We run a small prosthetics lab at a university, and we want our own powered left hand for adults who have lost theirs below the elbow. It should have four fingers and a thumb and be driven by the wearer's muscle signals. Wearers must be able to make a fist, a key grip and a three-finger pinch, and change between them without their other hand's help. We'd build about 50 a year and repair them in our own workshop with ordinary hand tools. Aim for €2,500 a hand in materials and bought parts, with no more than €3,000 to spend on tooling.

It has to pass for a hand: at most 215 mm from wrist to middle fingertip, with a palm (thumb aside) within 100 mm wide and 60 mm thick. Keep it under 500 g without battery and socket. It should close in 1.5 s, pinch with 15 N, and carry 1.5 kg in the closed hand. It must keep its grip if the power goes, yet the other hand must be able to free it with a push of 40 N or less. People bump into things, so a 20 N knock on the tip of any finger or the thumb shouldn't break it. Use is indoors and dry. We also want three buttons and a status light on the back; a table top mustn't press the buttons.

The forearm is settled. Its adapter has an oval face, 56 x 46 mm, with a 22 mm round spigot 1.5 mm high, a 3 mm dowel 19.2 mm from the centre toward the palm, and four M3 screws on 16 mm across the hand by 38.4 mm from back to palm. A 12 mm round, keyed plug in the middle has 2 x 5 pins at 2 mm pitch. It brings 7.4 V from two lithium cells, good for 10 A, two muscle signals of 0 to 4.5 V, and a stop switch's loop.

**Design reasoning**

**What the hand has to stand**

1. **Loads.** A long finger reaches 46 + 27.5 + 28.5 = 102 mm from its knuckle, so a 20 N knock puts 20 x 0.102 = 2.0 N m on the knuckle. The 1.5 kg load is 14.7 N, or 3.7 N a finger. The knock sizes the joints; the carried load doesn't.

**Driving four fingers from inside a palm**

2. **One linear servo a finger, in the palm.** Motors in the forearm lose, because the adapter passes only a 12 mm plug. One servo shared by four fingers gives each about 26 N of its 105 N; on the 10.9 mm lever of a pinch that is 0.29 N m, too little for 15 N. Four servos, each 13 mm wide and 21.5 mm deep, fit on edge side by side. Their lead screws lock themselves, so a grip holds without power or brakes.

3. **An 11 mm crank.** The servo has 16 mm of stroke and runs at 13 mm/s. Closing the knuckle by 85° uses 15.0 mm, so it takes 15.0 / 13 = 1.15 s. A 12 mm crank would need about 16.3 mm. The least lever, in the fist, is 8.2 mm: 105 N x 8.2 mm = 0.86 N m rated.

4. **Links, not cords, bend the outer joints.** Cords wrap round objects better, but they stretch, need tensioning and only pull. A crossed strut bends the middle joint and a second link bends the tip. A tension spring in each fingertip takes up the pins' play.

**Letting go before something breaks**

5. **A sprung pawl between finger and crank.** If the servo had to resist the knock, its rod would see 20 N x 170 mm / 9 mm, or about 380 N, with the finger straight, against 150 N stalled. The outer joints move with the knuckle, so the tip's 102 mm count as 170 mm. A hardened pawl under a 68 N spring therefore holds the crank pin in a V and trips at about 1.25 N m. The rod then sees about 152 N in the fist, and less in the open hand. The controller limits a grip to 1.05 N m, and to less where a pawl trips early, so normal use shouldn't trip it. A shear pin would need replacing after each bump; this snaps home when the finger is pushed back. It also frees a grip without power: 1.25 N m / 41.5 mm = 30 N at a short finger's middle joint.

6. **Metal at the knuckle.** With the open finger on its back stop, 20 N on the middle of the tip's pad, 92 mm out, acts against a shoulder about 6 mm from the pin, which gives some 300 N. Over two bronze bushes, each backed for 3 mm on a 2 mm pin, that is 300 / 12 = 25 MPa. The blocks are 6061 aluminium, with two M2.5 screws each.

**A thumb that stays where it is put**

7. **Thumb root: gearmotor and worm inside the thumb.** The 22:1 worm has a lead angle of 4.9°, so it locks while friction stays above about 0.08. The gearmotor's 0.07 N m gives 0.07 x 22 x 0.33 = 0.51 N m rated. A tolerance ring under the wheel slips at 1.5 N m, which spares the teeth and lets the thumb be pulled open.

8. **Opposition: a micro servo with a crank past dead centre.** A hand-set thumb needs the other hand, which the brief rules out. A servo straight on the axis would be turned back: 20 N sideways, 65 mm out, is 1.3 N m against its 0.22 N m peak. The crank and link stand just past dead centre at both ends, so side loads can't turn the servo there. The horn runs in a ring of the palm frame, which takes the link's force off the servo's shaft.

**Power, signals and leads**

9. **Current.** All drives stalled draw 4 x 1.5 + 0.6 + 1.05 = 7.65 A. The power board in the wrist has an 8 A fuse and a transistor that conducts only while the stop loop is closed.

10. **Plugs.** The opposition servo's socket carries battery voltage, so it is of a smaller series that the thumb sensor's plug can't enter. The thumb's leads lie in a groove round the root shaft, then cross to a rubber grip at the opposition axis, where they move least.

**Making fifty a year**

The tooling limit decides the plastic. There are fourteen different polyamide pieces, and fourteen injection moulds would far exceed €3,000. Sintering needs none and makes each hollow segment in one piece.

- **Sintered PA12:** finger and thumb segments, shells, chassis, palm frame, covers. Bores that fit are made 0.6 mm small, then drilled and reamed.
- **Milled aluminium:** knuckle blocks, thumb carrier and wrist base in 6061; worm frame in 7075.
- **Laser-cut stainless, eyes reamed:** tip, drive and servo links in 304; the bowed struts, crank plates and thumb link in spring-hard 301.
- **Hardened 420:** worm (turned) and pawls (milled).
- **Turned:** bushes, link sleeves and thrust ring in phosphor bronze; root shaft, wheel hub and pivot sleeve in 303, the first two also milled.
- **Coiled:** pawl and tip springs in spring steel, thumb spring in 301.
- **NBR:** finger pads and thumb cap are pressed in simple moulds; palm pad and lead grip are cut from sheet.
- **Printed resin:** button caps, keys, lens.
- **FR4:** controller, power board and button board.
- **Bought:** servos, gearmotor, worm wheel, tolerance ring, potentiometer, pins, inserts, screws, plugs.

**Putting it together and opening it again**

1. Press the bushes into their reamed bores and melt in the inserts.
2. Build each finger from the tip inward, with its greased pawl, crank, knuckle block and servo.
3. Lay the fingers into the chassis from the palm side, and fix each with two screws from the back.
4. Build the worm drive, slide it into the thumb, and add tip, carrier and root shaft.
5. Mount controller, opposition servo and thumb on the palm frame. Screw the frame to the chassis, where it also holds the servos down.
6. Add the wrist base with its power board, then the back shell with buttons and light.
7. Plug in the leads, close the palm shell and glue on its pad.

For repair, the shells, wrist base and palm frame come off, and a finger lifts out with its servo. The pawl's two pins are blind, so first segment, pawl and strut are replaced as a set.

**Against the brief**

- **Length, 215 mm:** met, 193 mm.
- **Palm, 100 x 60 mm:** met, about 90 x 52 mm over its outermost edges.
- **Mass, 500 g:** estimated at 370 g, perhaps 420 g as built; weigh the first hand.
- **Closing, 1.5 s:** met at the servo's rated speed, 1.15 s with the thumb already at its end. With a swing to the other end first it is 0.4 + 1.15 = 1.55 s, which misses: the lab must say whether the 1.5 s includes a swing, and if so, opposition needs a faster servo. Test under load.
- **Pinch, 15 N:** to be tested. I estimate 11 N a finger before friction, so 22 N from two, or 2 x 9.4 = 19 N if both pawls trip at the low end; the thumb slips at 1.5 N m / 60 mm = 25 N. A straight finger gives only about 7 N, or 6 N with such a pawl, which is weak. The palm has no room for larger servos.
- **1.5 kg:** to be tested. By calculation the drives hold it: even at full reach, 3.7 N x 0.17 m = 0.63 N m, against about 1.0 N m for the pawl that trips earliest.
- **Grip kept without power:** to be tested at the thumb root, whose greased worm locks only with friction above about 0.08; met at the fingers, with 1.05 N m / 8.2 mm = 128 N on screws that hold 150 N, and at both ends of opposition. Between those ends only the servo holds the thumb. The controller therefore swings the thumb only with the hand open, and closes the digits only once opposition has reached an end.
- **Freeing push, 40 N:** to be tested. It is 30 N by calculation, but friction can move the trip between about 1.0 and 1.6 N m, which is 24 to 39 N. At the low end a full grip of 1.05 N m would trip the pawl, so each finger's limit is set to nine tenths of its measured trip where that is less. That is 0.9 N m at worst, and leaves 11 x 0.9 / 1.05 = 9.4 N a finger in a pinch, before friction. The thumb slips at 1.5 N m / 49 mm = 31 N in a key grip; measure that too.
- **20 N knock, fingers:** to be tested within a freed finger's 30° fold; missed beyond it, where the blow reaches the servo. The finger must fold right to its stop in the fist, but there the 11 mm crank, still in its open place, would come out through the finger's back, and its drive link would run into the strut. The breakaway needs a new layout, and whether the finger has room for one must be shown before release. The test must also load the rod with 1.6 N m / 8.2 mm = 195 N, which a stiff pawl lets through. That is over the servo's 150 N, as is the usual 152 N: its maker must rate the locked rod for 195 N, or the pawl needs a weaker spring, which costs grip. A sideways knock bypasses the pawl, and the fork's PA12 cheeks have yet to be worked out for its 2.0 N m.
- **20 N knock, thumb:** missed from the side with the thumb wide open. I expect the lower pivot's seat to yield and leave about 1 mm of set at the pad. Its bush needs an aluminium seat in the palm frame, whose size has to be worked out and which adds some cost.
- **Change of grip unaided:** met, by the powered opposition.
- **Buttons:** to be tested; all three are on the back, beside the status light. Their bars end 0.3 to 0.5 mm under the shell's crowned back. A sintered shell can scatter by 0.3 mm, so at worst a bar comes level with it, 0.3 - 0.3 = 0, and a table can't push it. Bars 0.2 mm higher could stand proud, and would then rely on the 0.3 mm of play that the cap has before it meets the switch. That play scatters too, so try each shell on a table. The bars stand 0.5 mm over their caps, but lying so deep leaves less to feel: let a wearer try them.
- **Wrist adapter, 7.4 V, 10 A:** met, 7.65 A. The wrist base repeats the oval, dowel and M3 pattern, with a 22 mm pilot 1.6 mm deep; its 2 x 5 socket takes battery, muscle signals and stop loop.
- **Dry use:** met; the joints have no seals.
- **Workshop repair:** met, but for the pawl set. Pawls need fresh grease at each service, since a dry one trips late. After that, or with a new pawl set, measure the trip again and reset the finger's grip limit.
- **Cost, €2,500 a hand and €3,000 for tooling:** not costed. Sintering, flat links and catalogue drives serve the first; the second has to pay for two rubber moulds and the reaming jigs. Get quotes for both before release.

The model below has neither the fingers' new breakaway nor the thumb's aluminium seat yet. Both hold up the release.

design.py (build123d, millimetres) builds the pieces and their assembly, and ends with product, the parts list, where each made piece names the folder of its shop programs. Its other words: bodies: what moves as one, the first standing still; joins: how the copies of a body hold; joints: a tree, each at 0 in the pose drawn; stops: copies that meet at the end of a range; loops: pins that close a linkage; couples: gears, screws, belts and cables; followers: pushed along until they touch; springs: their two ends; cables: drawn only; order: each copy with the way it comes from, and how far; show: about six seconds of the product at work; stands: false if it is held, hung or bolted down; mounted: what a wall, door or bench holds; part_of: the larger machine; carries: the load of its use; yearly: how many are made in a year; spec: the ratings, loads, sizes and flows of such a product; drives: what moves each axis; tools: tool points with their payload. Part 1 of 4:

FILE: design.py
"""Left myoelectric hand prosthesis: four linkage fingers on linear servos, a worm-driven thumb, and powered opposition."""

import math
from functools import cache

from build123d import *


# ---------------------------------------------------------------- fits and fasteners
PIN = 2  # dowel in every finger joint and link eye
PIN_RUNS, PIN_PRESS = 2.05, 1.98  # reamed bores: one that turns on a dowel, one that grips it in metal
SHAFT = 3  # servo eyes, motor shaft and opposition pivots
SHAFT_RUNS, SHAFT_TIGHT = 3.05, 2.98
PIN_GRIP, SEAT_GRIP = 0.05, 0.02  # interference of a dowel in polyamide, and of a bush in aluminium
PIN_TIGHT = PIN - PIN_GRIP
SMALL_PIN = 1.5  # where a dowel is only a stop or a spring's anchor
BORE_STOCK = 0.6  # a bore that fits is sintered this much smaller, and then drilled and reamed
SIDE_PLAY = 0.25  # each side of a tongue in its fork
LEAD_IN, PUNCH = 0.3, 1.2  # chamfer at the mouth of a bore; hole for a pin punch behind a blind dowel
M2_CLEAR, M2_HEAD_ROOM = 2.4, 4.4
M2_COARSE, M2_COARSE_HEAD_ROOM = 2.6, 4.6  # ISO 273 coarse, for the palm frame's screws that lie far from its collar
M2_INSERT, M2_INSERT_LENGTH, M2_INSERT_HOLE, M2_BOSS = 3, 3, 4.1, 5.6
M3_INSERT, M3_INSERT_LENGTH, M3_BOSS = 4, 4, 7.4
BUSH_D, BUSH_LENGTH, BUSH_GRIP, BUSH_SHOULDER = 3.5, 3, 0.06, 2.4  # bronze joint bush, how tight it sits in polyamide, and the bore behind it
LINK_T, LINK_EYE, LINK_HALF = 1.5, 2.1, 1.4  # the fingers' stainless links: thickness, eye radius, half the shank
THIN_LINK_T = 1.2  # the thumb's

# ---------------------------------------------------------------- fingers (x across, y toward the palm, z along)
FINGERS = {  # knuckle centre, fan, arch, size of the first two segments, size of the tip
    "middle": ((4.5, -11, 91.3), -2.3, 0, "long", "long"),
    "ring": ((-15.5, -11, 85), -6.2, 0, "long", "long"),
    "little": ((-34.8, -11, 78.3), -10, 0, "short", "short"),
    "index": ((25.7, -9, 90), 1.5, 4, "short", "long"),
}
FIRST_LENGTH = {"long": 46, "short": 41.5}
MIDDLE_LENGTH = {"long": 27.5, "short": 23.5}
TIP_LENGTH = {"long": 28.5, "short": 25}
KNUCKLE_RANGE, MIDDLE_RANGE, END_RANGE = 87, 86, 48
TIP_BEND = 20  # of the open hand
END_AXIS = 3  # the end joint lies this far toward the palm
DISC_R, DISC_HALF, DISC_EDGE, DISC_BLEND = 8.5, 8.6, 1.2, 2
# Sections: place along the segment, half width, back, palm side, corner radius at the back and at the palm side
FIRST_ROWS = [(-0.02, 8.2, -7.3, 7.8, 4.2, 3), (0.12, 8.2, -7.4, 9.5, 4.9, 3), (0.28, 8, -7.4, 10.4, 6, 3), (0.5, 8, -7.4, 10.2, 7, 3),
              (0.72, 8, -7.4, 9, 6, 3), (0.9, 8, -7.5, 7.6, 4.2, 3), (1, 8, -7.3, 6.9, 3.3, 3)]  # by share of the length
EAR_ROWS = [(2.5, 8, -6.6, 6.3, 3.1, 3), (4.5, 7.8, -5.2, 5, 3, 3), (5.9, 7.1, -3.3, 3.2, 2.2, 2.2), (6.6, 6, -1.2, 1.2, 0.9, 0.9)]  # past the middle joint
FIRST_ROOM = [(0.35, 6.4, -5.8, 8.7, 5, 1.5), (0.53, 6.4, -5.8, 8.5, 5.4, 1.5), (0.65, 6.4, -5.8, 7.8, 5, 1.5), (0.8, 5.6, -5.6, 6.4, 3.2, 1.5)]
MIDDLE_SECTION = (6.7, -6.6, 6.7, 5.7, 4.2)
TIP_ROWS = [(-20, 6.6, -6.5, 6.6, 5.6, 4.2), (-13, 6.5, -6.2, 6.3, 5.5, 4.2), (-7.5, 6.3, -5.9, 5.3, 5.3, 4.2), (-4, 5.9, -5.7, 3.7, 4.9, 3.7),
            (-1.5, 4.9, -5.3, 1.2, 3.9, 2.3), (-0.4, 3.5, -4.8, -1, 2.2, 1.4), (0, 1.9, -4, -2.6, 0.7, 0.6)]  # from the tip's end
TONGUE_R, TONGUE_HALF = 6.5, 4.8  # middle segment, in the first segment's fork
HUB_R, HUB_HALF = 3.3, 3.55  # tip, in the middle segment's fork
POCKET_START, POCKET_END, POCKET_FLOOR = 14, {"long": 5.5, "short": 8.5}, 1  # on the finger's back: from the middle joint, past the end joint
POCKET_RAMP = 20
LINK_SLOT, STRUT_WAY = LINK_T / 2 + SIDE_PLAY, 3.3  # half widths
FIRST_BLIND, PAWL_BLIND, MIDDLE_BLIND = 7, 6.3, 5.6  # where the dowels end that don't come out on the thumb's side
SEAM_GAP, SEAM_WEDGE, EAR_SEAM = 0.12, 7, (0.4, 0.2)  # the end joint's seam opens toward the back; another runs over the ears, so wide and deep
TIE_PIN, TIE_AT = 1.5, (3.1, 12)
# The rubber pad covers the tip's palm side and wraps over its end. Its seat and its tenon, in y and z from that end
PAD_SEAT, PAD_TENON, PAD_TENON_HALF = [(9, -17), (4.2, -17), (0.5, -4.5), (-2.4, -1.6), (-9, -1.6)], ((5.4, -10), 3.6), 1.5
PAD_PULL, PAD_MIDDLE, PAD_GRIP = 40, (5.6, -10), (-2.5, -0.1)  # how it leans in its mould; where a wide grasp meets it, and where a pinch does

BLOCK_HALF, BLOCK_R, BLOCK_PALM, BLOCK_SLOT, BLOCK_STEP = 5, 7, 6, 4, 0.5
BLOCK_SHOULDER, TANG_HALF, TANG_END, TANG_HOLES = -9.5, 4, -23, (-13.8, -19.6)
BLOCK_SLOT_FLOOR = ((-7, -0.3), (6, -7.3))
KNUCKLE_FLANGE, KNUCKLE_FLANGE_T = 5, 0.4  # of the two bronze bushes in the block, which bear 25 MPa in a knock
CHEEK = BLOCK_HALF + KNUCKLE_FLANGE_T + 0.2
FORK_BACK, STOP_GAP = 5.5, 0.2  # where the first segment's back begins; a knock lays it on the block's shoulder
STOP_PIN, STOP_R, STOP_ANGLE, STOP_GROOVE = 1.5, 5.2, 207, 2


def polar(r, angle, about=(0, 0)):
    return (about[0] + r * math.cos(math.radians(angle)), about[1] + r * math.sin(math.radians(angle)))


def plus(a, b):
    return (a[0] + b[0], a[1] + b[1])


def beside(origin, angle, along, left):
    return polar(left, angle + 90, polar(along, angle, origin))


def heading(a, b):
    return math.degrees(math.atan2(b[1] - a[1], b[0] - a[0]))


FOOT_R, FOOT_ANGLE = 4.2, -30  # the strut's pin in the block
STRUT_FOOT = polar(FOOT_R, FOOT_ANGLE)
STRUT_HEAD = polar(4.25, 228)  # from the middle joint
ANCHOR_R, ANCHOR_ANGLE = 4, -30  # the tip link's pin in the first segment
LINK_FOOT, ANCHOR_STOP = polar(ANCHOR_R, ANCHOR_ANGLE), 2.2
LINK_HEAD = polar(6.8, 210)  # from the end joint
CRANK_R, CRANK_ANGLE, CRANK_BOSS = 11, 48, 2.3
CRANK = polar(CRANK_R, CRANK_ANGLE)
LAND, HORN_REACH, HORN_DEPTH = 9.6, 13, 4  # the closed finger lies with this flat on two horns of the block
DRIVE_LINK, DRIVE_EYE, EYE_HALF = 13, 2, 2
ROD_D, ROD_LINE, SERVO_REAR = 6, 10, -65  # the linear servo's rod, axis and rear eye
ROD_WAY = ROD_D / 2 + 0.3  # between the horns
ROD_EYE = (ROD_LINE, CRANK[1] - math.sqrt(DRIVE_LINK ** 2 - (ROD_LINE - CRANK[0]) ** 2))
SERVO_MOTOR = (6.5, (-17, -4), (4.6, 39))  # its case, from the rear eye: half width, y and z of the motor's side
SERVO_TUBE = (5, (-6, 4.5), (4.6, 41.5))  # and of the screw's side
REAR_PIN, SADDLE_HALF = 10, 6.2  # the pin slips through the eye, and lies between the end walls of a saddle that is open to the palm
SADDLE = [(-4.4, -9), (2, -9), (1, 3.2, 1), (-6, 3.2, 1), (-7, -3)]

# Breakaway. Two crank plates turn freely on the knuckle pin, and a sprung pawl in the first segment holds their crank pin in a V. At 1.25 N m either way
# the pin lifts the pawl and the finger goes free; it snaps in again when the finger is pushed back, or when the hand is opened and closed once
PLATE_T, PLATE_X, PLATE_HUB, PLATE_THROAT, PLATE_LEG = 1, LINK_T / 2 + 0.1, 2.6, 1.35, 3
PAWL_HALF, PAWL_SLOT, PAWL_EYE, PAWL_BORE, PAWL_BRIDGE = 3, 4.1, 2, 2.2, (2.4, 1.1)
PAWL_ARM, PAWL_LIFT = 15, 43  # from the V to the pivot, and the heading in which the V lifts
PAWL_FLANK, PAWL_CREST, PAWL_ROOT, PAWL_RAMP = 65, 1, 0.8, (30, 1.8)  # the flanks from the arm; the lead-in ramps from the crank pin's way
PAWL_PIVOT, PAWL_STOP, PAWL_STOP_HOLE, PAWL_DROP = polar(PAWL_ARM, PAWL_LIFT + 90, CRANK), (4.9, 14.7), 2.6, 0.25
PAWL_SEAT, PAWL_PUSH = (5.6, 17), 95  # the spring's foot and its heading, beside the strut
PAWL_SPRING = {"wire": 1.1, "outer": 5.5, "active_coils": 7, "free_length": 15.7, "fitted_length": 13}  # 68 N
PAWL_ROOM = [(-4.7, 0), (14, 0), (14, 13.6), (8.8, 13.6), (8.8, 18), (8, 22), (-5.3, 22), (-5.3, 17), (-4.7, 13)]
PAWL_RANGE = (-1.6, 5.4)
FOLD = 30  # how far the free finger folds; it opens all the way
# The strut is bowed round the folding crank. Its hollows and crowns from the foot: along, toward the back, radius
STRUT_BOW = [(7.3, -0.5, -2.1), (10.9, 0.2, -2.1), (17.5, 1.6, 3)], [(16.1, 2.8, -1.2), (10.7, 1.8, 4.1), (7.7, 1.6, 4.1), (2.6, 3.3, -1.2)]

# A spring in each fingertip pulls on a tail of the tip link, and so lays every pin down to the servo on the side that a grip loads
TIP_SPRING = {"wire": 0.6, "outer": 3.6, "active_coils": 23, "free_length": 18.4, "fitted_length": 20, "initial_tension": 4.5}  # 8 N open, 13 N in the fist
TAIL_LENGTH, TAIL_ANGLE, TAIL_EYE, TAIL_HOLE, TIP_PULL = 3.5, 112, 1.3, 1.2, 63
HOOK_AT, HOOK_PIN = TIP_SPRING["fitted_length"] - (TIP_SPRING["wire"] + SMALL_PIN) / 2, (-3.1, 2.9)  # the far hook's pin: along the spring, and its ends
LINK_TAIL = polar(TAIL_LENGTH, TAIL_ANGLE, LINK_HEAD)

# ---------------------------------------------------------------- thumb (x along its root axis, y forward, z along the opposition axis)
THUMB = Pos(29, 30, 20.8) * Rot(0, -11, 0) * Rot(-14, 0, 0)
THUMB_RANGE = (-25, 43)
PIVOT = (0, -14)  # opposition axis
THUMB_JOINT = (37, 24.7)
THUMB_HALF, THUMB_EDGE, BOSS_R, BOSS_HALF, BOSS_EDGE, BOSS_BLEND = 10.3, 3.2, 8.6, 11.9, 0.8, 0.7
THUMB_OUTLINE = [(0, 0, 8.3), (34.7, -13.2, -25), (*THUMB_JOINT, 7.2), (2, 17.5, 4.2)]
THUMB_TIP_ROWS = [(20, 8.2, 29, 43.5, 5.5, 2.5), (30, 8.2, 33.4, 48.2, 5.5, 2.5), (41, 8.2, 38.5, 53, 5.5, 2.5), (50, 8.2, 42.7, 56.7, 5.5, 2.5), (54, 8.2, 44, 57.2, 5.5, 2.5),
                  (61, 8.2, 44.8, 57.4, 5.5, 2.5), (68, 8.1, 47.3, 58.4, 5.4, 2.5), (72.5, 7.9, 51.3, 60, 4.9, 2.3), (75, 7.2, 55.4, 61, 3.3, 1.7), (76.3, 5.2, 58.8, 60.9, 1.1, 0.7)]
THUMB_CAP, THUMB_GROOVES, THUMB_GROOVE = 54, (52, 61), (0.5, 0.25)  # the rubber cap begins at a seam; a groove runs round on each side of it
THUMB_STUB_ROWS = [(53, 6.6, 45.6, 55.7, 4, 1.2), (61, 6.4, 46.6, 55.6, 3.8, 1.2), (67, 6.1, 48.8, 55.5, 3.2, 1.2), (70.5, 5.7, 51.5, 55.5, 2, 0.9), (72.6, 5, 53.8, 55.4, 0.9, 0.5)]  # in the cap
THUMB_TIP_ROOM = [(36.5, 5.8, 40.8, 48.8, 3, 1.5), (42, 6.2, 42.2, 51.4, 3.4, 1.5), (49, 6.2, 44.3, 54.2, 3.8, 1.5), (53, 5, 47, 54.2, 3, 1), (64, 4.6, 49.2, 54, 2.4, 1)]
THUMB_TONGUE_R, THUMB_TONGUE_HALF, THUMB_LOBE, THUMB_CROSS_HOLE = 5.4, 5.95, 2.3, (8.5, 8)
ROOF_HOLE, ROOF_HOLE_D, CHEEK_HOLE, CHEEK_HOLE_D = (1.5, 17), 1.5, (2.2, 16), 1
THUMB_GRIP = (51, 72)  # where the fingertips meet its pad
CARRIER_HALF, CARRIER_ROOM, CARRIER_NOSE, CARRIER_FILLET = 8, 6.2, 7.5, 2
CARRIER_BOTTOM, CARRIER_FLOOR, CARRIER_CEILING, CARRIER_TOP, CARRIER_OPEN = -8.5, -4.5, 15.8, 18.3, -12
CARRIER_CORNER, LEAD_NOTCH = (-3.5, 16.3, 2), (-19, CARRIER_FLOOR + 2, 2)
CARRIER_STEP, CARRIER_STEP_DEPTH = [(-15.5, 22, 2), (-15.5, 12.5, 2), (-7, 10.8, 2), (8, 10.8, 2), (8, 22, 2)], 0.3
CARRIER_WELL, CHEEK_TIE = -10.2, (-7.6, -6.2)  # the floor ends behind the wheel, and a pin ties the cheeks under it
ROOT_D, ROOT_PLAY, ROOT_SCREW, ROOT_SCREW_X, ROOT_FLAT = 4, 0.03, 3, 4.4, (1.7, 2.5)  # the root shaft slides in, and a set screw on its flat holds it
ROOT_SEAT, ROOT_BUSH_LENGTH, ROOT_FLANGE, FLANGE_T = 5.5, 2.4, 7, 0.5  # its bronze bushes
THUMB_CHEEK, ROOT_SEAT_START = CARRIER_HALF + SIDE_PLAY, CARRIER_HALF + 0.1 + FLANGE_T
ROOT_SEAT_END = ROOT_SEAT_START + ROOT_BUSH_LENGTH + 0.1

# Worm drive, in the thumb (y along the worm, z from the root axis toward it)
DRIVE_TILT = 17
DRIVE = Rot(DRIVE_TILT, 0, 0)
MODULE, TEETH, WORM_PITCH_D, PRESSURE_ANGLE, BACKLASH, WHEEL_WIDTH, WHEEL_D = 0.7, 22, 8.1, 20, 0.1, 5, 17.4
HOB_PITCH_D, TIP_RELIEF = 10.5, 0.03  # the wheel's hob is larger than the worm, so that the teeth bear in their middle
WHEEL_BORE, WHEEL_SEAT, TOLERANCE_RING = 10, 9, 4.6  # a tolerance ring between wheel and hub slips at 1.5 N m
LEAD = math.pi * MODULE  # 4.9 degrees, so it locks itself
WORM_AXIS = (MODULE * TEETH + WORM_PITCH_D) / 2
WORM_D, WORM_ROOT = WORM_PITCH_D + 2 * MODULE, WORM_PITCH_D - 2.5 * MODULE
WORM_THREAD, WORM_SHOULDER, WORM_END = 3.3, 4.3, 7  # each way from the mesh
JOURNAL, JOURNAL_PLAY, WORM_COLLAR, WORM_FLOAT = 5, 0.04, 6.2, 0.05
WORM_BORE, WORM_KEY_START, WORM_KEY_PLAY = 3.2, 2.5, 0.04  # a broached D slides on the motor's shaft, so that the motor feels torque only
WORM_BUSH_D, WORM_BUSH_LENGTH, WORM_FLANGE = 6.5, 2.6, 7.5  # takes the thrust of a grip
RING_D, RING_WAY, RING_SEAT, RING_NOSE = 10.2, 10.4, 5.85, 7  # takes the thrust the other way, and leans on two cross pins
CROSS_PIN, CROSS_PIN_SPREAD = 1.5, 3.2
CROSS_PINS = [(WORM_END + CROSS_PIN / 2, WORM_AXIS + side * CROSS_PIN_SPREAD) for side in (-1, 1)]
MOTOR_FACE, MOTOR_LENGTH, MOTOR_WIDE, MOTOR_FLAT, MOTOR_SHAFT, MOTOR_SHAFT_FLAT = 9.6, 24, 12, 10, 10, 1  # N20 gearmotor
MOTOR_GEAR, MOTOR_BOSS, MOTOR_TABS, MOTOR_TAB_LENGTH = 6, (5, 1.2), (-4.3, 4.3), 1.6  # its last gear, and what stands on its end cap
MOTOR_REAR, MOTOR_WALL = MOTOR_FACE + MOTOR_LENGTH + MOTOR_TAB_LENGTH + 0.6, 1.1
FRAME_HALF, FRAME_NARROW, FRAME_ARM, FRAME_LINK_SIDE = 6, 4.7, -WHEEL_WIDTH / 2 - 0.2, WHEEL_WIDTH / 2
FRAME_FAR, FRAME_FLOOR, FRAME_JAWS = -7.5, -WORM_SHOULDER - WORM_FLOAT - FLANGE_T, (19, 24)
FRAME_BOTTOM, FRAME_FAR_BOTTOM, FRAME_TOP, FRAME_HUB_R = WORM_AXIS - 6.8, WORM_AXIS - 4.2, WORM_AXIS + 6.1, 6
JAWS = (WORM_AXIS - MOTOR_FLAT / 2 - 0.1, WORM_AXIS + MOTOR_FLAT / 2)
LEAD_GROOVE, LEAD_GROOVE_DEPTH, LEAD_BEND, LEAD_WRAP = 2.5, 1.3, 3.9, (-135, -55)  # in the frame's side, round the root shaft
FRAME_CHEEK = [(FRAME_FAR - 0.2, -8), (30, -8), (30, FRAME_TOP - 1.4), (FRAME_FAR + 4.3, FRAME_TOP - 5.9, 4.5)]  # beyond this the frame is narrow, to clear the carrier's corners
WHEEL_ROOM, FRAME_MOUTH = WHEEL_D / 2 + 0.25, WORM_D + 0.3
MOTOR_SCREW, MOTOR_SCREW_LENGTH, MOTOR_INSERT = (-1.4, 22.6), 5, 1.8
TUNNEL_SIDE, FRAME_PLAY, MOTOR_PLAY = 0.35, 0.5, 0.65  # room in the sintered tunnel; only the root shaft and one pad in its roof place the drive
THUMB_ARM, THUMB_FOOT_ANGLE = 5, 27  # the link lays the tip back as the root closes, so that its pad faces the fingertips and its lever stays short
THUMB_LINK_FOOT, THUMB_LINK_HEAD = polar(THUMB_ARM, THUMB_FOOT_ANGLE), polar(THUMB_ARM, -74, THUMB_JOINT)
THUMB_LINK_X, THUMB_LINK_KNEE = WHEEL_WIDTH / 2 + 0.3, (7.5, 2)  # the knee passes under the motor: from the head, and aside
HUB_SLOT, HUB_END, HUB_LOBE, WHEEL_PIN = (THUMB_LINK_X - 0.15, THUMB_LINK_X + THIN_LINK_T + 0.15), CARRIER_ROOM - 0.1, 2.3, 5
SPRING_WIRE, SPRING_R, SPRING_TURNS, SPRING_PITCH, SPRING_LEGS, SPRING_FREE, SPRING_SLOT = 0.4, 1.6, 4, 0.45, (7, 12.5), 60, 1.35
GRIP_Y, GRIP_HIGH, GRIP_HOLE, GRIP_HOLES = (-15, -13.5), 2.5, 1.1, [(x, CARRIER_FLOOR + 1.3) for x in (0.6, -1.2)]  # holds the leads at the opposition axis
SENSOR_X, POD_X, POD_NOSE = (-13.6, -11.5), -14.6, (11.5, 0.8, 3.6)  # potentiometer in the inner boss

# Opposition drive, in the thumb's frame. The servo's crank swings the carrier 80 degrees, and stands just past dead centre at both ends, so that no load turns it
CARRIER_ARM, CARRIER_SWEEP, CRANK_LOBE = 6.5, (-131, -50), 2.3
CARRIER_CRANK = polar(CARRIER_ARM, CARRIER_SWEEP[1], PIVOT)
HORN, HORN_AXIS, PAST_CENTRE, HORN_RANGE = 4.2, (-26, -17.5), 6, (0, 190)
HORN_D, HORN_T, HORN_PLAY, HORN_RING = 12, 2.4, 0.04, 17  # the round horn runs in a ring of the palm frame, which takes the link's force off the servo
SERVO_TURN = heading(HORN_AXIS, CARRIER_CRANK)
HORN_HOLE, HORN_CRANK = polar(HORN, -PAST_CENTRE), polar(HORN, SERVO_TURN - PAST_CENTRE, HORN_AXIS)
MICRO = Pos(*HORN_AXIS, CARRIER_BOTTOM) * Rot(0, 0, SERVO_TURN)  # the horn's outer face
MICRO_BODY, MICRO_TABS, MICRO_HOLES, MICRO_HOLE = ((-17.8, 5.7), (-4, 4), (2.6, 19.4)), (7, 8.2), (-20.8, 8.7), 2.2
TAB_SCREW, TAB_INSERT, TAB_INSERT_HOLE, PILLAR_HALF, SHELF_T = 1.6, 2.6, 4.7, 2.5, 2.2  # only the ring places the servo: its tabs float 0.3 each way on their screws
PILLAR_ROOT = (-26, -21.5)  # the far pillar's root stands aside, so that the power plug passes flat between it and the ring
SERVO_LINK_HALF, LINK_STOP, STRUT_POST = 1.3, (5.5, 8), (-11.6, -12, 2.3)  # the link lies against a lug this far from the horn's pin
ON_SERVO_LINK = THUMB * Pos(*HORN_CRANK, CARRIER_BOTTOM) * Rot(0, 0, heading(HORN_CRANK, CARRIER_CRANK))
SLEEVE_D, LINK_SLEEVE, PIVOT_SLEEVE = 3, 1.6, 4.3
PIVOT_BUSH_D, PIVOT_BUSH_LENGTH, PIVOT_FLANGE, PIVOT_PLAY = 4.5, 3.4, 6, 0.1
PIVOT_BOSS = [(*PIVOT, 3.2), (*plus(PIVOT, (0.5, 1.4)), 4.1)]  # the lower boss is thin only where the link passes
RIM, RIM_DEPTH, RIM_ROOM = [(-4.1, -7.3), (0, 6.4), (14, 4), (14, 7.6), (9.4, 11.6, -4), (-1.4, 2.4, 8.7)], 2, 7.2  # carries the strut on round the ring, clear of the link's eye

# ---------------------------------------------------------------- palm
# Sections: z, left, right, back, front, then the x and y reach of the corners: back left, back right, front right, front left
PALM_ROWS = [(2, -28, 38, -17.5, 19.5, 7, 8, 12, 17, 12, 15, 28, 14),
             (3.2, -31.8, 41.8, -21, 22.8, 8, 10, 13.5, 20, 13, 17, 33, 16),
             (6, -34.5, 44.3, -23.8, 24.7, 8, 11, 14.5, 22.5, 14, 19, 36, 17),
             (11, -36.4, 45.2, -25, 25.5, 8, 12.5, 15.5, 24, 14, 20, 38, 18),
             (20, -38.8, 44.3, -25.6, 25.8, 8.5, 13, 15, 24, 14, 20, 39, 18),
             (29.5, -40.7, 41.6, -25.8, 25.4, 9, 13, 13, 19, 14, 21, 42, 19),
             (33.5, -41.4, 40.3, -25.8, 22, 9.3, 13, 12.6, 16, 15, 21, 35, 18),
             (37.5, -42, 39.5, -25.8, 16.7, 9.5, 13, 12.4, 14, 16, 20.5, 22, 17),
             (43, -42.7, 39, -25.7, 13.6, 10, 13, 12.2, 12.5, 18, 20.5, 16, 16),
             (55, -43.7, 38.8, -25.4, 12.8, 10.5, 13, 12, 12, 19, 20.5, 15, 15),
             (70, -44, 38.7, -24.6, 12.6, 11, 13, 12, 12, 20, 20.5, 15, 15),
             (92, -44, 38, -23, 12.4, 11, 13, 11.5, 11.5, 21, 20.5, 15, 15)]
CROWN, WALL, SHELL_PLAY = 1.3, 2, 0.3
ROOF_ROWS = [(-48, 71.8, 63.5), (-34, 76, 66), (-15, 81.3, 71.5), (2.5, 86.7, 77), (13, 88.3, 78), (26, 87.6, 77.5), (34, 86, 76), (47, 80, 71)]  # x, top edge at the back, at the front
SEAM = [(-0.5, -5), (-0.5, 22), (-7.5, 30), (-7.5, 100)]
LIP, LIP_SPAN = 1.5, (10, 60)
BACK_SCREWS = [(-2.3, 66.8, -22.2), (-37.4, 56.3, -20), (-35.4, 32.5, -20.2), (34, 70.4, -15.5), (32.6, 38.5, -19.3), (-26.2, 7.2, -19.5), (30, 7.2, -19.5)]  # x, z, y under the head
PALM_SCREWS = [(-3.3, 67.8, 10.3), (-30.2, 9.3, 12.6), (25.3, 9.4, 20)]
RECESS, SCREW_SEAT = 5.6, 1.5
LIGHT_AT, LENS_D, BUTTON_CIRCLE, BUTTON_D, BUTTON_ANGLES, KEY = (-0.8, 37.4), 3.5, 7.6, 8.4, (0, 180, 270), (5.4, 2.2)
BUTTON_SEAT, BUTTON_FACE, BUTTON_FLANGE, BUTTON_FLANGE_T, BUTTON_PAD = -23.9, -24.8, 9.8, 0.8, 0.9
KEY_HIGH, KEY_SUNK, LENS_FACE = 1.4, 0.9, -25.8  # the keys end 0.3 to 0.5 under the crowned shell, which can scatter by 0.3, so that a table can't press them
SWITCH_HIGH, SWITCH_TRAVEL, BUTTON_PLAY = 1.9, 0.4, 0.3  # the switch clicks within 0.35; the play keeps the shell's scatter from holding it down
BUTTON_TRAVEL = BUTTON_PLAY + SWITCH_TRAVEL
PALM_PAD, PALM_PAD_FLOOR, PALM_PAD_T = (-7, 55.5, 34, 15, 5), 12.2, 1  # x, z, width, height, corner

WRIST, WRIST_END_R, WRIST_T, WRIST_EDGE = (56, 46), 19, 6.5, 0.4
WRIST_SCREWS = [(x, y) for x in (-21, 21) for y in (-7.5, 7.5)]
WRIST_PEGS, PEG_D = [(-23.5, 0), (23.5, 0)], 3
# The prosthetist's wrist adapter sits in a pilot, is clocked by a dowel and takes four M3; its plug's key lets it in one way only
SOCKET_HOLES, PLUG_HOLE, PLUG_KEY = [(x, y) for x in (-8, 8) for y in (-19.2, 19.2)], 12, 3
PILOT_D, PILOT_DEPTH, WRIST_DOWEL, WRIST_DOWEL_D = 22, 1.6, (0, 19.2), 3
WRIST_POCKET, WRIST_LEDGE, WRIST_WELL, WRIST_FLOOR, WRIST_HEAD_ROOM, WRIST_HEAD_D = (0, -4, 33, 23, 3.5), 3.5, (0, -4, 22, 23, 3.5), 2.6, 3.2, 6
WRIST_HOLLOW = (0, 12.4, 30, 7, 3.4)  # saves weight
FOOT_TOP, WALL_Y, ARCH = 9.5, (-5.5, 3), ((-14, 16.5), 10.2)  # chassis
RAIL_Y, TANG_SCREW_SEAT = (-20, -15, -10, -2.6), -6.2
WEBS, WEB_T, WEB_Y = [((-15.7, 15), (-21.9, 60)), ((15.6, 20), (15.1, 70))], 3.4, (-12, -2.4)  # between the servos; they carry their pull from the wall to the rail
FRAME_Y, FRAME_SEAT = (3.7, 5.5), 3.5  # the palm frame's plate, and where its upper bosses meet the chassis
FRAME_RIB, FRAME_RIB_X = [(FRAME_Y[1], 23), (FRAME_Y[1], 66), (FRAME_Y[0], 66), (0, 59, 2), (0.4, 33.3, 2), (FRAME_Y[0] - 0.4, 31), (FRAME_Y[0] - 0.4, 23)], (12.3, 19.5)
UPPER_ARM, LOWER_BOSS = CARRIER_TOP + PIVOT_PLAY + FLANGE_T, CARRIER_BOTTOM - PIVOT_PLAY - FLANGE_T
FRAME_TOP_SCREWS, FRAME_LOW_SCREWS = [(-21.2, 62.3), (15.3, 69.3)], [(29.3, 12), (10.5, 18.5)]
FRAME_RIB_FOOT, FRAME_HEEL = [(9, 19.5, 2), (18, 19, 2), (18.4, 30, -2.5), (13.9, 34.3, 2), (9, 33, 2)], ((14, 34), (5, 24))  # thicker between the lower screws, and up over the rib's end
# A haunch over the index servo takes the upper arm's side load into the rib: its section, its plan, and ways in it for the sensor's plug and the index finger's lead
HAUNCH = [(12.3, FRAME_Y[0]), (29, FRAME_Y[0]), (29, 6.4), (22, 3, 7), (19.6, 8, 2), (15.2, 9.1, -2), (12.3, 7.1)]
HAUNCH_PLAN = [(22.2, 44, 2), (26.5, 44, 2), (26.5, 52, 2), (20, 64.6, 2), (14.8, 64.6, 2), (14.8, 49.6, 2), (17.2, 44.4, -3)]
HAUNCH_WAY, HAUNCH_WAY_Z = [(10, 6.7), (16.4, 8.7, 2), (18.4, 12), (10, 12)], [(40, 52.3), (62, 70)]
FRAME_PEG, FRAME_COLLAR = (20, 16), 1.2  # the frame sits with a collar over one upper boss, and on a peg of the wall
PEG_SLOT = [polar(end, heading(FRAME_PEG, FRAME_TOP_SCREWS[1]), FRAME_PEG) for end in (-0.4, 0.4)]  # points at the collar, and takes up the two pieces' shrinkage

# ---------------------------------------------------------------- boards: width, height, holes, and sockets (pins, x, y, turn)
BOARD_T, BOARD_HOLE, BOARD_CORNER, POWER_BOARD_CORNER = 1, 2.2, 1.5, 3
CONTROLLER = Pos(-9.5, 6, 47) * Rot(0, -15, 0) * Rot(-90, 0, 180)
CONTROLLER_SIZE, CONTROLLER_HOLES = (42.5, 30.5), [(11, 0.5), (-8.3, 2.5)]
# The opposition servo's socket carries the battery, and is of a lower and finer series than the sensor's, whose plug can't enter it
CONTROLLER_SOCKETS = {"middle": (4, -18.4, 11, 270), "ring": (4, -6, 12.4, 180), "little": (4, 13.5, 12.4, 180), "index": (4, -18.4, 3.3, 270), "sensor": (3, -18, -4, 270),
                      "motor": (2, -18, -10.3, 270), "opposition": ("low 3", -11.2, -11.1, 0), "buttons": (6, -2.7, -12, 0)}
CONTROLLER_INLET, CONTROLLER_RESTS = (11.5, -11.2, 0), [(-18, 11), (-19, -12), (18, 8), (18, -12)]
CONTROLLER_SEATS = [(p.X, p.Z) for p in ((CONTROLLER * Pos(*hole)).position for hole in CONTROLLER_HOLES)]
BUTTON_BOARD = Pos(LIGHT_AT[0], BUTTON_SEAT + BUTTON_FLANGE_T + BUTTON_PLAY + SWITCH_HIGH + BOARD_T, LIGHT_AT[1]) * Rot(90, 0, 0)
BUTTON_BOARD_SPAN, BUTTON_BOARD_HOLES, BUTTON_SOCKET = ((-13, 13), (-15.5, 11)), [(-9.6, -9.3), (9.6, -9.3), (0, 7.6)], (0, -12.2)
BUTTON_LEAD_AT = (-0.7, 24.5)  # between two saddles
POWER_BOARD = Pos(0, 0, WRIST_LEDGE)
POWER_BOARD_SPAN, POWER_BOARD_HOLES, POWER_OUTLET = ((-16, 16), (-15, 5.5)), [(-13.3, -11.3), (13.3, 2)], (-6, -4, 180)

KNUCKLE = {f: Pos(at) * Rot(0, fan, 0) * Rot(0, 0, arch) for f, (at, fan, arch, *_) in FINGERS.items()}
SIZE = {f: row[3] for f, row in FINGERS.items()}
TIP_SIZE = {f: row[4] for f, row in FINGERS.items()}
END_JOINT = {size: polar(END_AXIS, -TIP_BEND / 2, (0, length)) for size, length in MIDDLE_LENGTH.items()}
MIDDLE = {f: KNUCKLE[f] * Pos(0, 0, FIRST_LENGTH[SIZE[f]]) for f in FINGERS}
END = {f: MIDDLE[f] * Pos(0, *END_JOINT[SIZE[f]]) for f in FINGERS}
MITRE = Rot(-TIP_BEND / 2, 0, 0)
TIP_AXIS = MITRE * Pos(0, -END_AXIS, 0) * MITRE
ON_PAWL_SEAT, ON_TIP_SPRING = Pos(0, *PAWL_SEAT) * Rot(PAWL_PUSH - 90, 0, 0), Pos(0, *LINK_TAIL) * Rot(TIP_PULL - 90, 0, 0)
SERVO = {f: KNUCKLE[f] * Pos(0, ROD_LINE, SERVO_REAR) for f in FINGERS}

# ================================================================ features
ADD, CUT, KEEP = Mode.ADD, Mode.SUBTRACT, Mode.INTERSECT
HERE = Location()
ALONG = {"x": Rot(0, 90, 0), "y": Rot(-90, 0, 0), "z": HERE, "-x": Rot(0, -90, 0), "-y": Rot(90, 0, 0), "-z": Rot(180, 0, 0)}


def both(half):
    return (-half, half)


def spot(axis, centre, level):
    """A place on an axis; the centre is given in the other two coordinates, and local z points along the axis."""
    u, v = centre
    return Pos({"x": (level, u, v), "y": (u, level, v), "z": (u, v, level)}[axis[-1]]) * ALONG[axis]


def brick(x, y, z, mode=ADD, at=HERE):
    with Locations(at * Pos(min(x), min(y), min(z))):
        Box(abs(x[1] - x[0]), abs(y[1] - y[0]), abs(z[1] - z[0]), align=Align.MIN, mode=mode)


def barrel(axis, centres, d, span, mode=ADD, at=HERE):
    with Locations(*[at * spot(axis, c, min(span)) for c in centres]):
        Cylinder(d / 2, abs(span[1] - span[0]), align=(Align.CENTER, Align.CENTER, Align.MIN), mode=mode)


def prism(axis, sketch, span, mode=ADD, at=HERE):
    plane = {"x": Plane.YZ.offset(min(span)), "y": Plane.XZ.offset(-max(span)), "z": Plane.XY.offset(min(span))}[axis]
    plane = Plane(at * plane.location)
    extrude(plane * sketch, amount=abs(span[1] - span[0]), dir=plane.z_dir, mode=mode)


def lead_in(axis, centres, d, level, at=HERE):
    """Chamfers the mouths of bores; the axis points into them."""
    with Locations(*[at * spot(axis, c, level) * Pos(0, 0, -0.2) for c in centres]):
        Cone(d / 2 + LEAD_IN + 0.2, d / 2 - 0.2, LEAD_IN + 0.4, align=(Align.CENTER, Align.CENTER, Align.MIN), mode=CUT)


def pin_holes(centres, d, mouths, blind=None, stock=0, punch=True):
    """For dowels that enter along x, through cheeks that begin at the mouths."""
    barrel("x", centres, d - stock, (-15, blind or 15), CUT)
    if blind and punch:
        barrel("x", centres, min(PUNCH, d - stock), (0, 15), CUT)
    for mouth in mouths:
        lead_in("x", centres, d, mouth)


def bush_seats(half, stock):
    """On the x axis, one from each face; each ends at a shoulder."""
    barrel("x", [(0, 0)], BUSH_SHOULDER, both(15), CUT)
    for side, axis in ((-1, "x"), (1, "-x")):
        barrel("x", [(0, 0)], BUSH_D - stock, ((half - BUSH_LENGTH) * side, 15 * side), CUT)
        lead_in(axis, [(0, 0)], BUSH_D, half * side)


def rims(part, r):
    """The arcs of one radius about the x axis."""
    return [e for e in part.edges().filter_by(GeomType.CIRCLE) if abs(e.radius - r) < 0.001 and math.hypot(e.arc_center.Y, e.arc_center.Z) < 0.001]


def turned(points, mode=ADD, at=HERE):
    """A half section of (radius, z), revolved about z."""
    plane = Plane(at * Plane.XZ.location)
    revolve(plane * outline(points), Axis(plane.origin, plane.y_dir), mode=mode)


def tangents(circles):
    """Runs anticlockwise round corners (u, v) and circles (u, v, r), hollow where r < 0. For each: centre, r, the headings in and out."""
    circles = [(*c, 0)[:3] for c in circles]
    headings = [math.atan2(b[1] - a[1], b[0] - a[0]) + math.asin(max(-1, min(1, (a[2] - b[2]) / math.dist(a[:2], b[:2])))) for a, b in zip(circles, circles[1:] + circles[:1])]
    return [(c[:2], c[2], into, into + ((out - into) % math.tau if c[2] >= 0 else -((into - out) % math.tau))) for c, into, out in zip(circles, headings[-1:] + headings, headings)]


def outline(circles):
    """The face inside such a run of lines and arcs."""
    arcs = [[Vector(u + r * math.sin(t), v - r * math.cos(t)) for t in (into, (into + out) / 2, out)] for (u, v), r, into, out in tangents(circles)]
    edges = []
    for (a, middle, b), following in zip(arcs, arcs[1:] + arcs[:1]):
        if (b - a).length > 1e-5:
            edges.append(Edge.make_three_point_arc(a, middle, b))
        if (following[0] - b).length > 1e-5:
            edges.append(Edge.make_line(b, following[0]))
    return Face(Wire(edges))


def disc(centre, r):
    return Pos(*centre) * Face(Wire.make_circle(r))


def oblong(u, v, width, height, r):
    return [(u + a * (width / 2 - r), v + b * (height / 2 - r), r) for a, b in ((-1, -1), (1, -1), (1, 1), (-1, 1))]


def spanned(u, v, r):
    return oblong(sum(u) / 2, sum(v) / 2, u[1] - u[0], v[1] - v[0], r)


def arc_slot(r, start, end, width):
    with BuildSketch() as slot:
        SlotArc(Edge.make_three_point_arc(*(polar(r, a) for a in (start, (start + end) / 2, end))), width)
    return slot.face()


def wrist_oval(grow=0):
    a, b, r = WRIST[0] / 2 - WRIST_END_R, WRIST[1] / 2, WRIST_END_R
    side = (a * a + b * b - r * r) / (2 * (b - r))
    return [(a, 0, r + grow), (0, b - side, side + grow), (-a, 0, r + grow), (0, side - b, side + grow)]


# ================================================================ skins
def even(rows, count):
    """Rows at even steps, on curves that pass through the given ones and never overshoot them."""
    steps = [max(abs(v - u) for u, v in zip(a[:5], b[:5])) for a, b in zip(rows, rows[1:])]
    rates = [[(v - u) / h for u, v in zip(a, b)] for a, b, h in zip(rows, rows[1:], steps)]
    slopes = [rates[0], *([2 * p * q / (p + q) if p * q > 0 else 0 for p, q in zip(a, b)] for a, b in zip(rates, rates[1:])), rates[-1]]
    out = []
    for i in range(count):
        s, k = i * sum(steps) / (count - 1), 0
        while k < len(steps) - 1 and s > steps[k]:
            s, k = s - steps[k], k + 1
        t, h = s / steps[k], steps[k]
        out.append([(1 + 2 * t) * (1 - t) ** 2 * a + t * (1 - t) ** 2 * h * p + t * t * (3 - 2 * t) * b + t * t * (t - 1) * h * q for a, b, p, q in zip(rows[k], rows[k + 1], slopes[k], slopes[k + 1])])
    return out


def section(z, x0, x1, y0, y1, ax, ay, bx, by, cx, cy, dx, dy, crown=0):
    """Four sides joined by four elliptical corners; the back is crowned."""
    slope, y = 4 * crown / (x1 - bx - x0 - ax), y0 + crown
    corners = [((x0, y + ay), (x0, y + slope * ax), (x0 + ax, y)), ((x1 - bx, y), (x1, y + slope * bx), (x1, y + by)),
               ((x1, y1 - cy), (x1, y1), (x1 - cx, y1)), ((x0 + dx, y1), (x0, y1), (x0, y1 - dy))]
    corners = [[Vector(*p, z) for p in corner] for corner in corners]
    edges = []
    for k, (a, tip, b) in enumerate(corners):
        following = corners[(k + 1) % 4][0]
        edges.append(Edge.make_bezier(a, a + (tip - a) * 0.56, b + (tip - b) * 0.56, b))
        edges.append(Edge.make_bezier(b, (b + following) / 2 - Vector(0, 2 * crown * (k == 0), 0), following))
    return Wire(edges)


def limb(rows, count=26):
    return Solid.make_loft([section(z, -w, w, y0, y1, a, a, a, a, b, b, b, b) for z, w, y0, y1, a, b in even(rows, count)])


@cache
def tip_skin(size):
    return limb([(-3, *MIDDLE_SECTION), (1, *MIDDLE_SECTION)] + [(TIP_LENGTH[size] + z, *r) for z, *r in TIP_ROWS])


def seam(level, row, width, depth):
    """What a groove takes away round a section of a limb."""
    w, y0, y1, a, b = row
    floor = section(level - width / 2, depth - w, w - depth, y0 + depth, y1 - depth, *[a - depth] * 4, *[b - depth] * 4)
    return Solid.extrude(Face(Wire.make_circle(20, Plane((0, y0, level - width / 2))), [floor]), (0, 0, width))


@cache
def thumb_tip_skin():
    """With its two grooves."""
    skin = limb(THUMB_TIP_ROWS, 30)
    for level in THUMB_GROOVES:
        skin -= seam(level, min(even(THUMB_TIP_ROWS, 400), key=lambda row: abs(row[0] - level))[1:], *THUMB_GROOVE)
    return skin


@cache
def palm_skin(wall=0):
    """The palm's outside, or what lies a wall's thickness within it."""
    fine, rows = even(PALM_ROWS, 400), []
    for row in even([r for r in fine if r[0] >= fine[0][0] + 0.95 * wall], 34):
        near = [(r, math.sqrt(wall ** 2 - (r[0] - row[0]) ** 2)) for r in fine if abs(r[0] - row[0]) < wall] + [(row, wall)]
        sides = [max(r[i] + d for r, d in near) if i % 2 else min(r[i] - d for r, d in near) for i in range(1, 5)]
        rows.append([row[0], *sides, *(r - wall for r in row[5:])])
    return Solid.make_loft([section(*r, CROWN) for r in rows])


@cache
def roof(drop=0):
    """All that lies under the palm's top edge, which is high behind the knuckles and low under the closing fingers."""
    wires = []
    for x, back, front in even(ROOF_ROWS, 12):
        runs = [[(-32, -5), (-32, back - 3)], [(-32, back - 3), (-25, back + 0.8), (-18, back + 0.8), (-16, back - 1), (-15, front), (-10, front), (-6, front), (3, front)],
                [(3, front), (10, front), (13.5, front - 3), (15.5, front - 9)], [(15.5, front - 9), (36, 30)], [(36, 30), (36, -5)], [(36, -5), (-32, -5)]]
        wires.append(Wire([Edge.make_bezier(*(Vector(x, y - drop / 2, z - drop) for y, z in run)) for run in runs]))
    return Solid.make_loft(wires)


# ================================================================ fingers
def closed(y, z):
    """Where a point of the first segment lies in the fist."""
    return polar(math.hypot(y, z), math.degrees(math.atan2(z, y)) - KNUCKLE_RANGE)


def block_outline():
    nose, shoulder, throat, back = math.sqrt((BLOCK_R - 3) ** 2 - (BLOCK_PALM - 3) ** 2), FORK_BACK - STOP_GAP, 1.75, -BLOCK_R - BLOCK_STEP
    return [(back, BLOCK_SHOULDER), (-TANG_HALF - 2, BLOCK_SHOULDER - 2, -2), (-TANG_HALF + 0.8, TANG_END + 0.8, 0.8), (TANG_HALF - 0.8, TANG_END + 0.8, 0.8),
            (TANG_HALF + 3, BLOCK_SHOULDER - HORN_DEPTH - 4, -3), (*closed(LAND + HORN_DEPTH - 1, HORN_REACH - 1), 1), (*closed(LAND + 0.5, HORN_REACH - 0.5), 0.5),
            (*closed(LAND - 2, BLOCK_PALM + 1.6), -2), (BLOCK_PALM - 3, nose, 3), (0, 0, BLOCK_R),
            (-math.sqrt((BLOCK_R + throat) ** 2 - (shoulder + throat) ** 2), shoulder + throat, -throat), (0.2 - BLOCK_R, shoulder - 0.2, 0.2), (-BLOCK_R - throat, 0.7, -throat), (back, -0.6)]


STOP_ARC = (STOP_ANGLE - KNUCKLE_RANGE + 1, STOP_ANGLE + 2)


def make_knuckle_block():
    (ya, za), (yb, zb) = BLOCK_SLOT_FLOOR
    with BuildPart() as block:
        prism("x", outline(block_outline()), both(BLOCK_HALF))
        prism("x", outline([(2 * ya - yb, 2 * za - zb), (2 * yb - ya, 2 * zb - za), (2 * yb - ya, 12), (2 * ya - yb, 12)]), both(BLOCK_SLOT / 2), CUT)
        brick(both(ROD_WAY), (BLOCK_PALM, 20), (TANG_END, 0), CUT)
        for centre, d in (((0, 0), BUSH_D), (STRUT_FOOT, PIN_PRESS)):
            barrel("x", [centre], d, both(BLOCK_HALF), CUT)
            lead_in("x", [centre], d, -BLOCK_HALF)
            lead_in("-x", [centre], d, BLOCK_HALF)
        prism("x", arc_slot(STOP_R, *STOP_ARC, STOP_GROOVE), both(BLOCK_HALF), CUT)  # for the pin that ties the finger's cheeks and backs up the horns
        barrel("y", [(0, z) for z in TANG_HOLES], 2.5, both(BLOCK_R), CUT)  # M2.5
    return block.part

def first_segment(size, stock):
    length, fork, side = FIRST_LENGTH[size], TONGUE_HALF + SIDE_PLAY, FIRST_ROWS[-1][1]
    cup, seat = PAWL_SPRING["outer"] + 0.6, PAWL_SPRING["fitted_length"]
    with BuildPart() as room:  # less the bosses of the pawl's pins and the cup of its spring
        add(limb([(t * length, *r) for t, *r in FIRST_ROOM], 8))
        prism("x", outline([(-8, 10), (PAWL_STOP[0], 12, 2.2), (*PAWL_STOP, 2.2), (*PAWL_PIVOT, 2.6), (-8, PAWL_PIVOT[1] + 2.6)]), both(10), CUT)
        prism("x", outline([(-1.5, seat - 3), (8, seat - 3), (8, seat + 4.5), (-2.8, seat + 1.8), (-2.8, seat - 0.3)]), both(cup / 2 + 1), CUT, ON_PAWL_SEAT)
    with BuildPart() as first:
        barrel("x", [(0, 0)], 2 * DISC_R, both(DISC_HALF))
        fillet(first.edges().filter_by(GeomType.CIRCLE), DISC_EDGE)
        add(limb([(t * length, *r) for t, *r in FIRST_ROWS] + [(length + z, *r) for z, *r in EAR_ROWS], 30))
        fillet(first.edges(Select.NEW), DISC_BLEND)
        add(room.part, mode=CUT)
        # Fork over the knuckle block, the way of strut, crank and pawl, and the flat for the horns
        prism("x", outline([(-12, -12), (14, -12), (14, 7.2), (0, 7.2), (-4.5, FORK_BACK), (-12, FORK_BACK)]) + disc((0, 0), BLOCK_R + 0.35), both(CHEEK), CUT)
        prism("x", outline(PAWL_ROOM), both(STRUT_WAY), CUT)
        prism("z", outline(spanned(both(STRUT_WAY), (-5.2, 4.9), 1.5)), (length - 10, length), CUT)
        prism("x", outline([(-4.7, 7), (0, 7), (0, length), (-5.9, length), (-5.9, 11)]), both(LINK_SLOT), CUT)
        barrel("z", [(0, 0)], cup, (0, seat), CUT, ON_PAWL_SEAT)
        prism("x", outline([(LAND, 7), (14, 7), (14, HORN_REACH + 4), (LAND, HORN_REACH + 0.4)]), both(CHEEK - 0.2), CUT)
        # Fork for the middle segment; a tooth on the back covers the strut's slot
        prism("x", outline([(-12, -1.8), (0, -1.8), (0, -7), (14, -7), (14, 12), (-12, 12)]) + disc((0, 0), TONGUE_R + 0.3), both(fork), CUT, Pos(0, 0, length))
        add(seam(length, FIRST_ROWS[-1][1:], *EAR_SEAM) & Solid.make_box(30, 10, 100, Plane((-15, -14, 0))), mode=CUT)
        for hand in (-1, 1):
            brick((2.3 * hand, fork * hand), (-12, 0), (length - 4.2, length), CUT)
        pin_holes([(0, 0)], PIN_TIGHT, (-DISC_HALF, CHEEK), stock=stock)
        pin_holes([polar(STOP_R, STOP_ANGLE)], STOP_PIN - PIN_GRIP, (-DISC_HALF, CHEEK), stock=stock)
        pin_holes([PAWL_PIVOT], PIN_TIGHT, (STRUT_WAY,), PAWL_BLIND, stock, punch=False)  # blind toward the thumb; the pawl stays in for good
        pin_holes([PAWL_STOP], SMALL_PIN - PIN_GRIP, (-side, STRUT_WAY), PAWL_BLIND, stock, punch=False)
        pin_holes([(0, length)], PIN_TIGHT, (-side, fork), stock=stock)
        pin_holes([plus(LINK_FOOT, (0, length))], PIN_TIGHT, (-side, fork), FIRST_BLIND, stock)
        barrel("x", STRUT_ENDS[size], PIN + 0.5, (-10, 0), CUT)  # lets the strut's pins in
    return first.part


def make_long_first_segment(stock=0):
    return first_segment("long", stock)


def make_short_first_segment(stock=0):
    return first_segment("short", stock)


def pawl_outline():
    (ramp, run), nose, (half, _) = PAWL_RAMP, 0.4, PAWL_BRIDGE
    near, far = (beside(CRANK, PAWL_LIFT + side * PAWL_FLANK, PIN / 2 + PAWL_CREST, side * 0.15) for side in (1, -1))
    return [(*PAWL_PIVOT, PAWL_EYE), (*beside(near, CRANK_ANGLE + 90 - ramp, run + 0.4, PAWL_CREST + 1), -1), (*near, PAWL_CREST),
            (*polar((PIN / 2 - PAWL_ROOT) / math.cos(math.radians(PAWL_FLANK)), PAWL_LIFT, CRANK), -PAWL_ROOT), (*far, PAWL_CREST),
            (*beside(far, CRANK_ANGLE - 90 + ramp, run, nose - PAWL_CREST), nose), (*beside(PAWL_SEAT, PAWL_PUSH, -5, -half - 1.5), -2),
            (*beside(PAWL_SEAT, PAWL_PUSH, -nose, nose - half), nose), (*beside(PAWL_SEAT, PAWL_PUSH, 2, half), -2)]


PAWL_STOP_AT = polar((PAWL_STOP_HOLE - SMALL_PIN) / 2 - PAWL_DROP, heading(PAWL_PIVOT, PAWL_STOP) - 90, PAWL_STOP)
PAWL_WEB = [beside(PAWL_SEAT, PAWL_PUSH, along, left) for along, left in ((5, PAWL_BRIDGE[0]), (-PAWL_BRIDGE[1], PAWL_BRIDGE[0]), (-PAWL_BRIDGE[1], -6), (5, -6))]


def make_pawl():
    """Two cheeks astride the crank, and a bridge that bears the spring. When the crank is out, it hangs on a pin in its wide hole."""
    with BuildPart() as pawl:
        prism("x", outline(pawl_outline()), both(PAWL_HALF))
        prism("x", disc(CRANK, 20) - outline(PAWL_WEB), both(PAWL_SLOT / 2), CUT)
        barrel("x", [PAWL_PIVOT], PAWL_BORE, both(PAWL_HALF), CUT)
        barrel("x", [PAWL_STOP_AT], PAWL_STOP_HOLE, both(PAWL_HALF), CUT)
    return pawl.part


def coil(spring):
    return ring(spring["outer"] - 2 * spring["wire"], spring["outer"], (0, spring["fitted_length"]))


def make_pawl_spring():
    return coil(PAWL_SPRING)


def make_tip_spring():
    return coil(TIP_SPRING)


def middle_segment(size, stock):
    half, back, palm, back_r, palm_r = MIDDLE_SECTION
    length, end, fork = MIDDLE_LENGTH[size], Pos(0, *END_JOINT[size]), HUB_HALF + SIDE_PLAY
    with BuildPart() as middle:
        prism("z", outline([(back_r - half, back + back_r, back_r), (half - back_r, back + back_r, back_r), (half - palm_r, palm - palm_r, palm_r), (palm_r - half, palm - palm_r, palm_r)]), (-8, length + 4))
        prism("x", outline([(0, 0, TONGUE_R), (8.5, 60), (-8.5, 60)]), both(10), KEEP)
        prism("x", outline([(-15, -SEAM_GAP), (15, -SEAM_GAP), (15, 15), (-15, 15)]) - disc((0, 0), HUB_R), both(10), CUT, end * MITRE)
        for side in (-1, 1):  # flats for the first segment's ears
            prism("x", outline([(-8, -9), (8, -9), (8, 18.3), (-8, 2.3)]), (TONGUE_HALF * side, 10 * side), CUT)
        chamfer(rims(middle, TONGUE_R), LEAD_IN)
        # Slot for strut and tip link, bridged under the pocket
        prism("x", outline([(-8, -9), (8, -9), (8, 7.5), (5.2, 7.5), (5.2, 40), (-8, 40)]) - outline(spanned((-6, -4.4), (10.5, POCKET_START + 1), 0)), both(LINK_SLOT), CUT)
        brick(both(fork), (-8, POCKET_FLOOR), (POCKET_START, 40), CUT)
        brick(both(fork), (-12, 8), (-HUB_R - 1, 8), CUT, end)
        prism("x", arc_slot(ANCHOR_R, ANCHOR_ANGLE + 5, ANCHOR_ANGLE + MIDDLE_RANGE + 3, PIN + 0.5), both(10), CUT)  # the tip link's anchor pin swings here
        barrel("x", [LINK_FOOT], ANCHOR_STOP - stock, both(10), CUT)  # and stops in the reamed end, so that a knock can't buckle the strut
        bush_seats(TONGUE_HALF, stock)
        pin_holes([STRUT_HEAD], PIN_TIGHT, (-TONGUE_HALF, LINK_SLOT), stock=stock)
        pin_holes([TIE_AT], TIE_PIN - PIN_GRIP, (LINK_SLOT,), stock=stock)
        pin_holes([END_JOINT[size]], PIN_TIGHT, (-half, fork), MIDDLE_BLIND, stock)  # blind toward the thumb
    return middle.part


def make_long_middle_segment(stock=0):
    return middle_segment("long", stock)


def make_short_middle_segment(stock=0):
    return middle_segment("short", stock)


def pad_room(play=0):
    """All that lies beyond the pad's seat, and its tenon."""
    with BuildPart() as room:
        prism("x", outline([(PAD_SEAT[0][0], 5), (PAD_SEAT[-1][0], 5), *PAD_SEAT[::-1]]), both(10))
        prism("x", disc(PAD_TENON[0], PAD_TENON[1] + play), both(PAD_TENON_HALF + play))
    return room.part


def fingertip(size, stock):
    end, pad = POCKET_END[size], TIP_AXIS * Pos(0, 0, TIP_LENGTH[size]) * pad_room(0.1)
    bore, reach = TIP_SPRING["outer"] / 2 + 0.3, TIP_SPRING["fitted_length"]
    with BuildPart() as hub:
        prism("x", outline([(0, 0, HUB_R), (-1.5, 4.5, 2), (-3.5, 3, 1)]), both(HUB_HALF))
        chamfer([edge for face in hub.faces().filter_by(Axis.X) for edge in face.edges()], LEAD_IN)
    with BuildPart() as tip:
        add(TIP_AXIS * tip_skin(size))
        add(pad, mode=CUT)
        prism("x", outline([(-15, -15), (15, -15), polar(15, END_RANGE + 3), (0, SEAM_GAP), polar(15, 180 - SEAM_WEDGE)]) + disc((0, 0), HUB_R + SIDE_PLAY), both(10), CUT, MITRE)
        prism("x", outline([(-10, -5), (-1.5, -5), polar(5.3, -POCKET_RAMP, (-6.5, end)), polar(-4, -POCKET_RAMP, (-6.5, end))]), both(HUB_HALF + SIDE_PLAY), CUT, TIP_AXIS)
        add(hub.part)
        prism("x", outline([(*LINK_HEAD, 2.3), (0, 0, 2.6), (-3.6, 3, 1.5)]), both(3))  # crank
        prism("x", outline([(-12, -9), (2, -9), (-2.6, -1.9), (-4.1, 0.3), (-12, 0.8)]), both(LINK_SLOT), CUT)
        turned([(0, -reach - 2), (bore + 0.9, -reach - 2), (bore, 0.7), (0, 0.7)], CUT, ON_TIP_SPRING * Pos(0, 0, reach) * Rot(-2.5, 0, 0))  # the spring swings in it
        barrel("y", [(0, HOOK_AT)], SMALL_PIN - PIN_GRIP - stock, (HOOK_PIN[0], 12), CUT, ON_TIP_SPRING)  # the pad covers it
        bush_seats(HUB_HALF, stock)
        pin_holes([LINK_HEAD], PIN_TIGHT, (-3, LINK_SLOT), stock=stock)
    return tip.part


def make_long_fingertip(stock=0):
    return fingertip("long", stock)


def make_short_fingertip(stock=0):
    return fingertip("short", stock)


PAD_LEAN = Rot(PAD_PULL, 0, 0)
TIP_END = {f: END[f] * TIP_AXIS * Pos(0, 0, TIP_LENGTH[TIP_SIZE[f]]) for f in FINGERS}


def make_finger_pad():
    room = PAD_LEAN.inverse() * pad_room()
    with BuildPart() as pad:
        add(PAD_LEAN.inverse() * Pos(0, 0, -TIP_LENGTH["long"]) * tip_skin("long"))
        add(room, mode=KEEP)
    return pad.part


def link_shape(length, bores=(PIN_RUNS, PIN_RUNS), eyes=(LINK_EYE, LINK_EYE), half=LINK_HALF, knee=None):
    """A flat link along x: its outline and its two bores."""
    neck, r = 4.5, 3
    (back, aside), lean = knee or (neck, 0), neck * knee[1] / (length - knee[0]) if knee else 0
    far = (length - back, 2 - aside - half, 2) if knee else (length - back, -half - r, -r)
    return [(0, 0, eyes[0]), (neck, -lean - half - r, -r), far, (length, 0, eyes[1]), (length - back, half - aside + r, -r), (neck, half - lean + r, -r)], [((0, 0), bores[0]), ((length, 0), bores[1])]


def strut_shape(ends):
    (foot, _, *head, _), bores = link_shape(math.dist(*ends))
    return [foot, *STRUT_BOW[0], *head, *STRUT_BOW[1]], bores
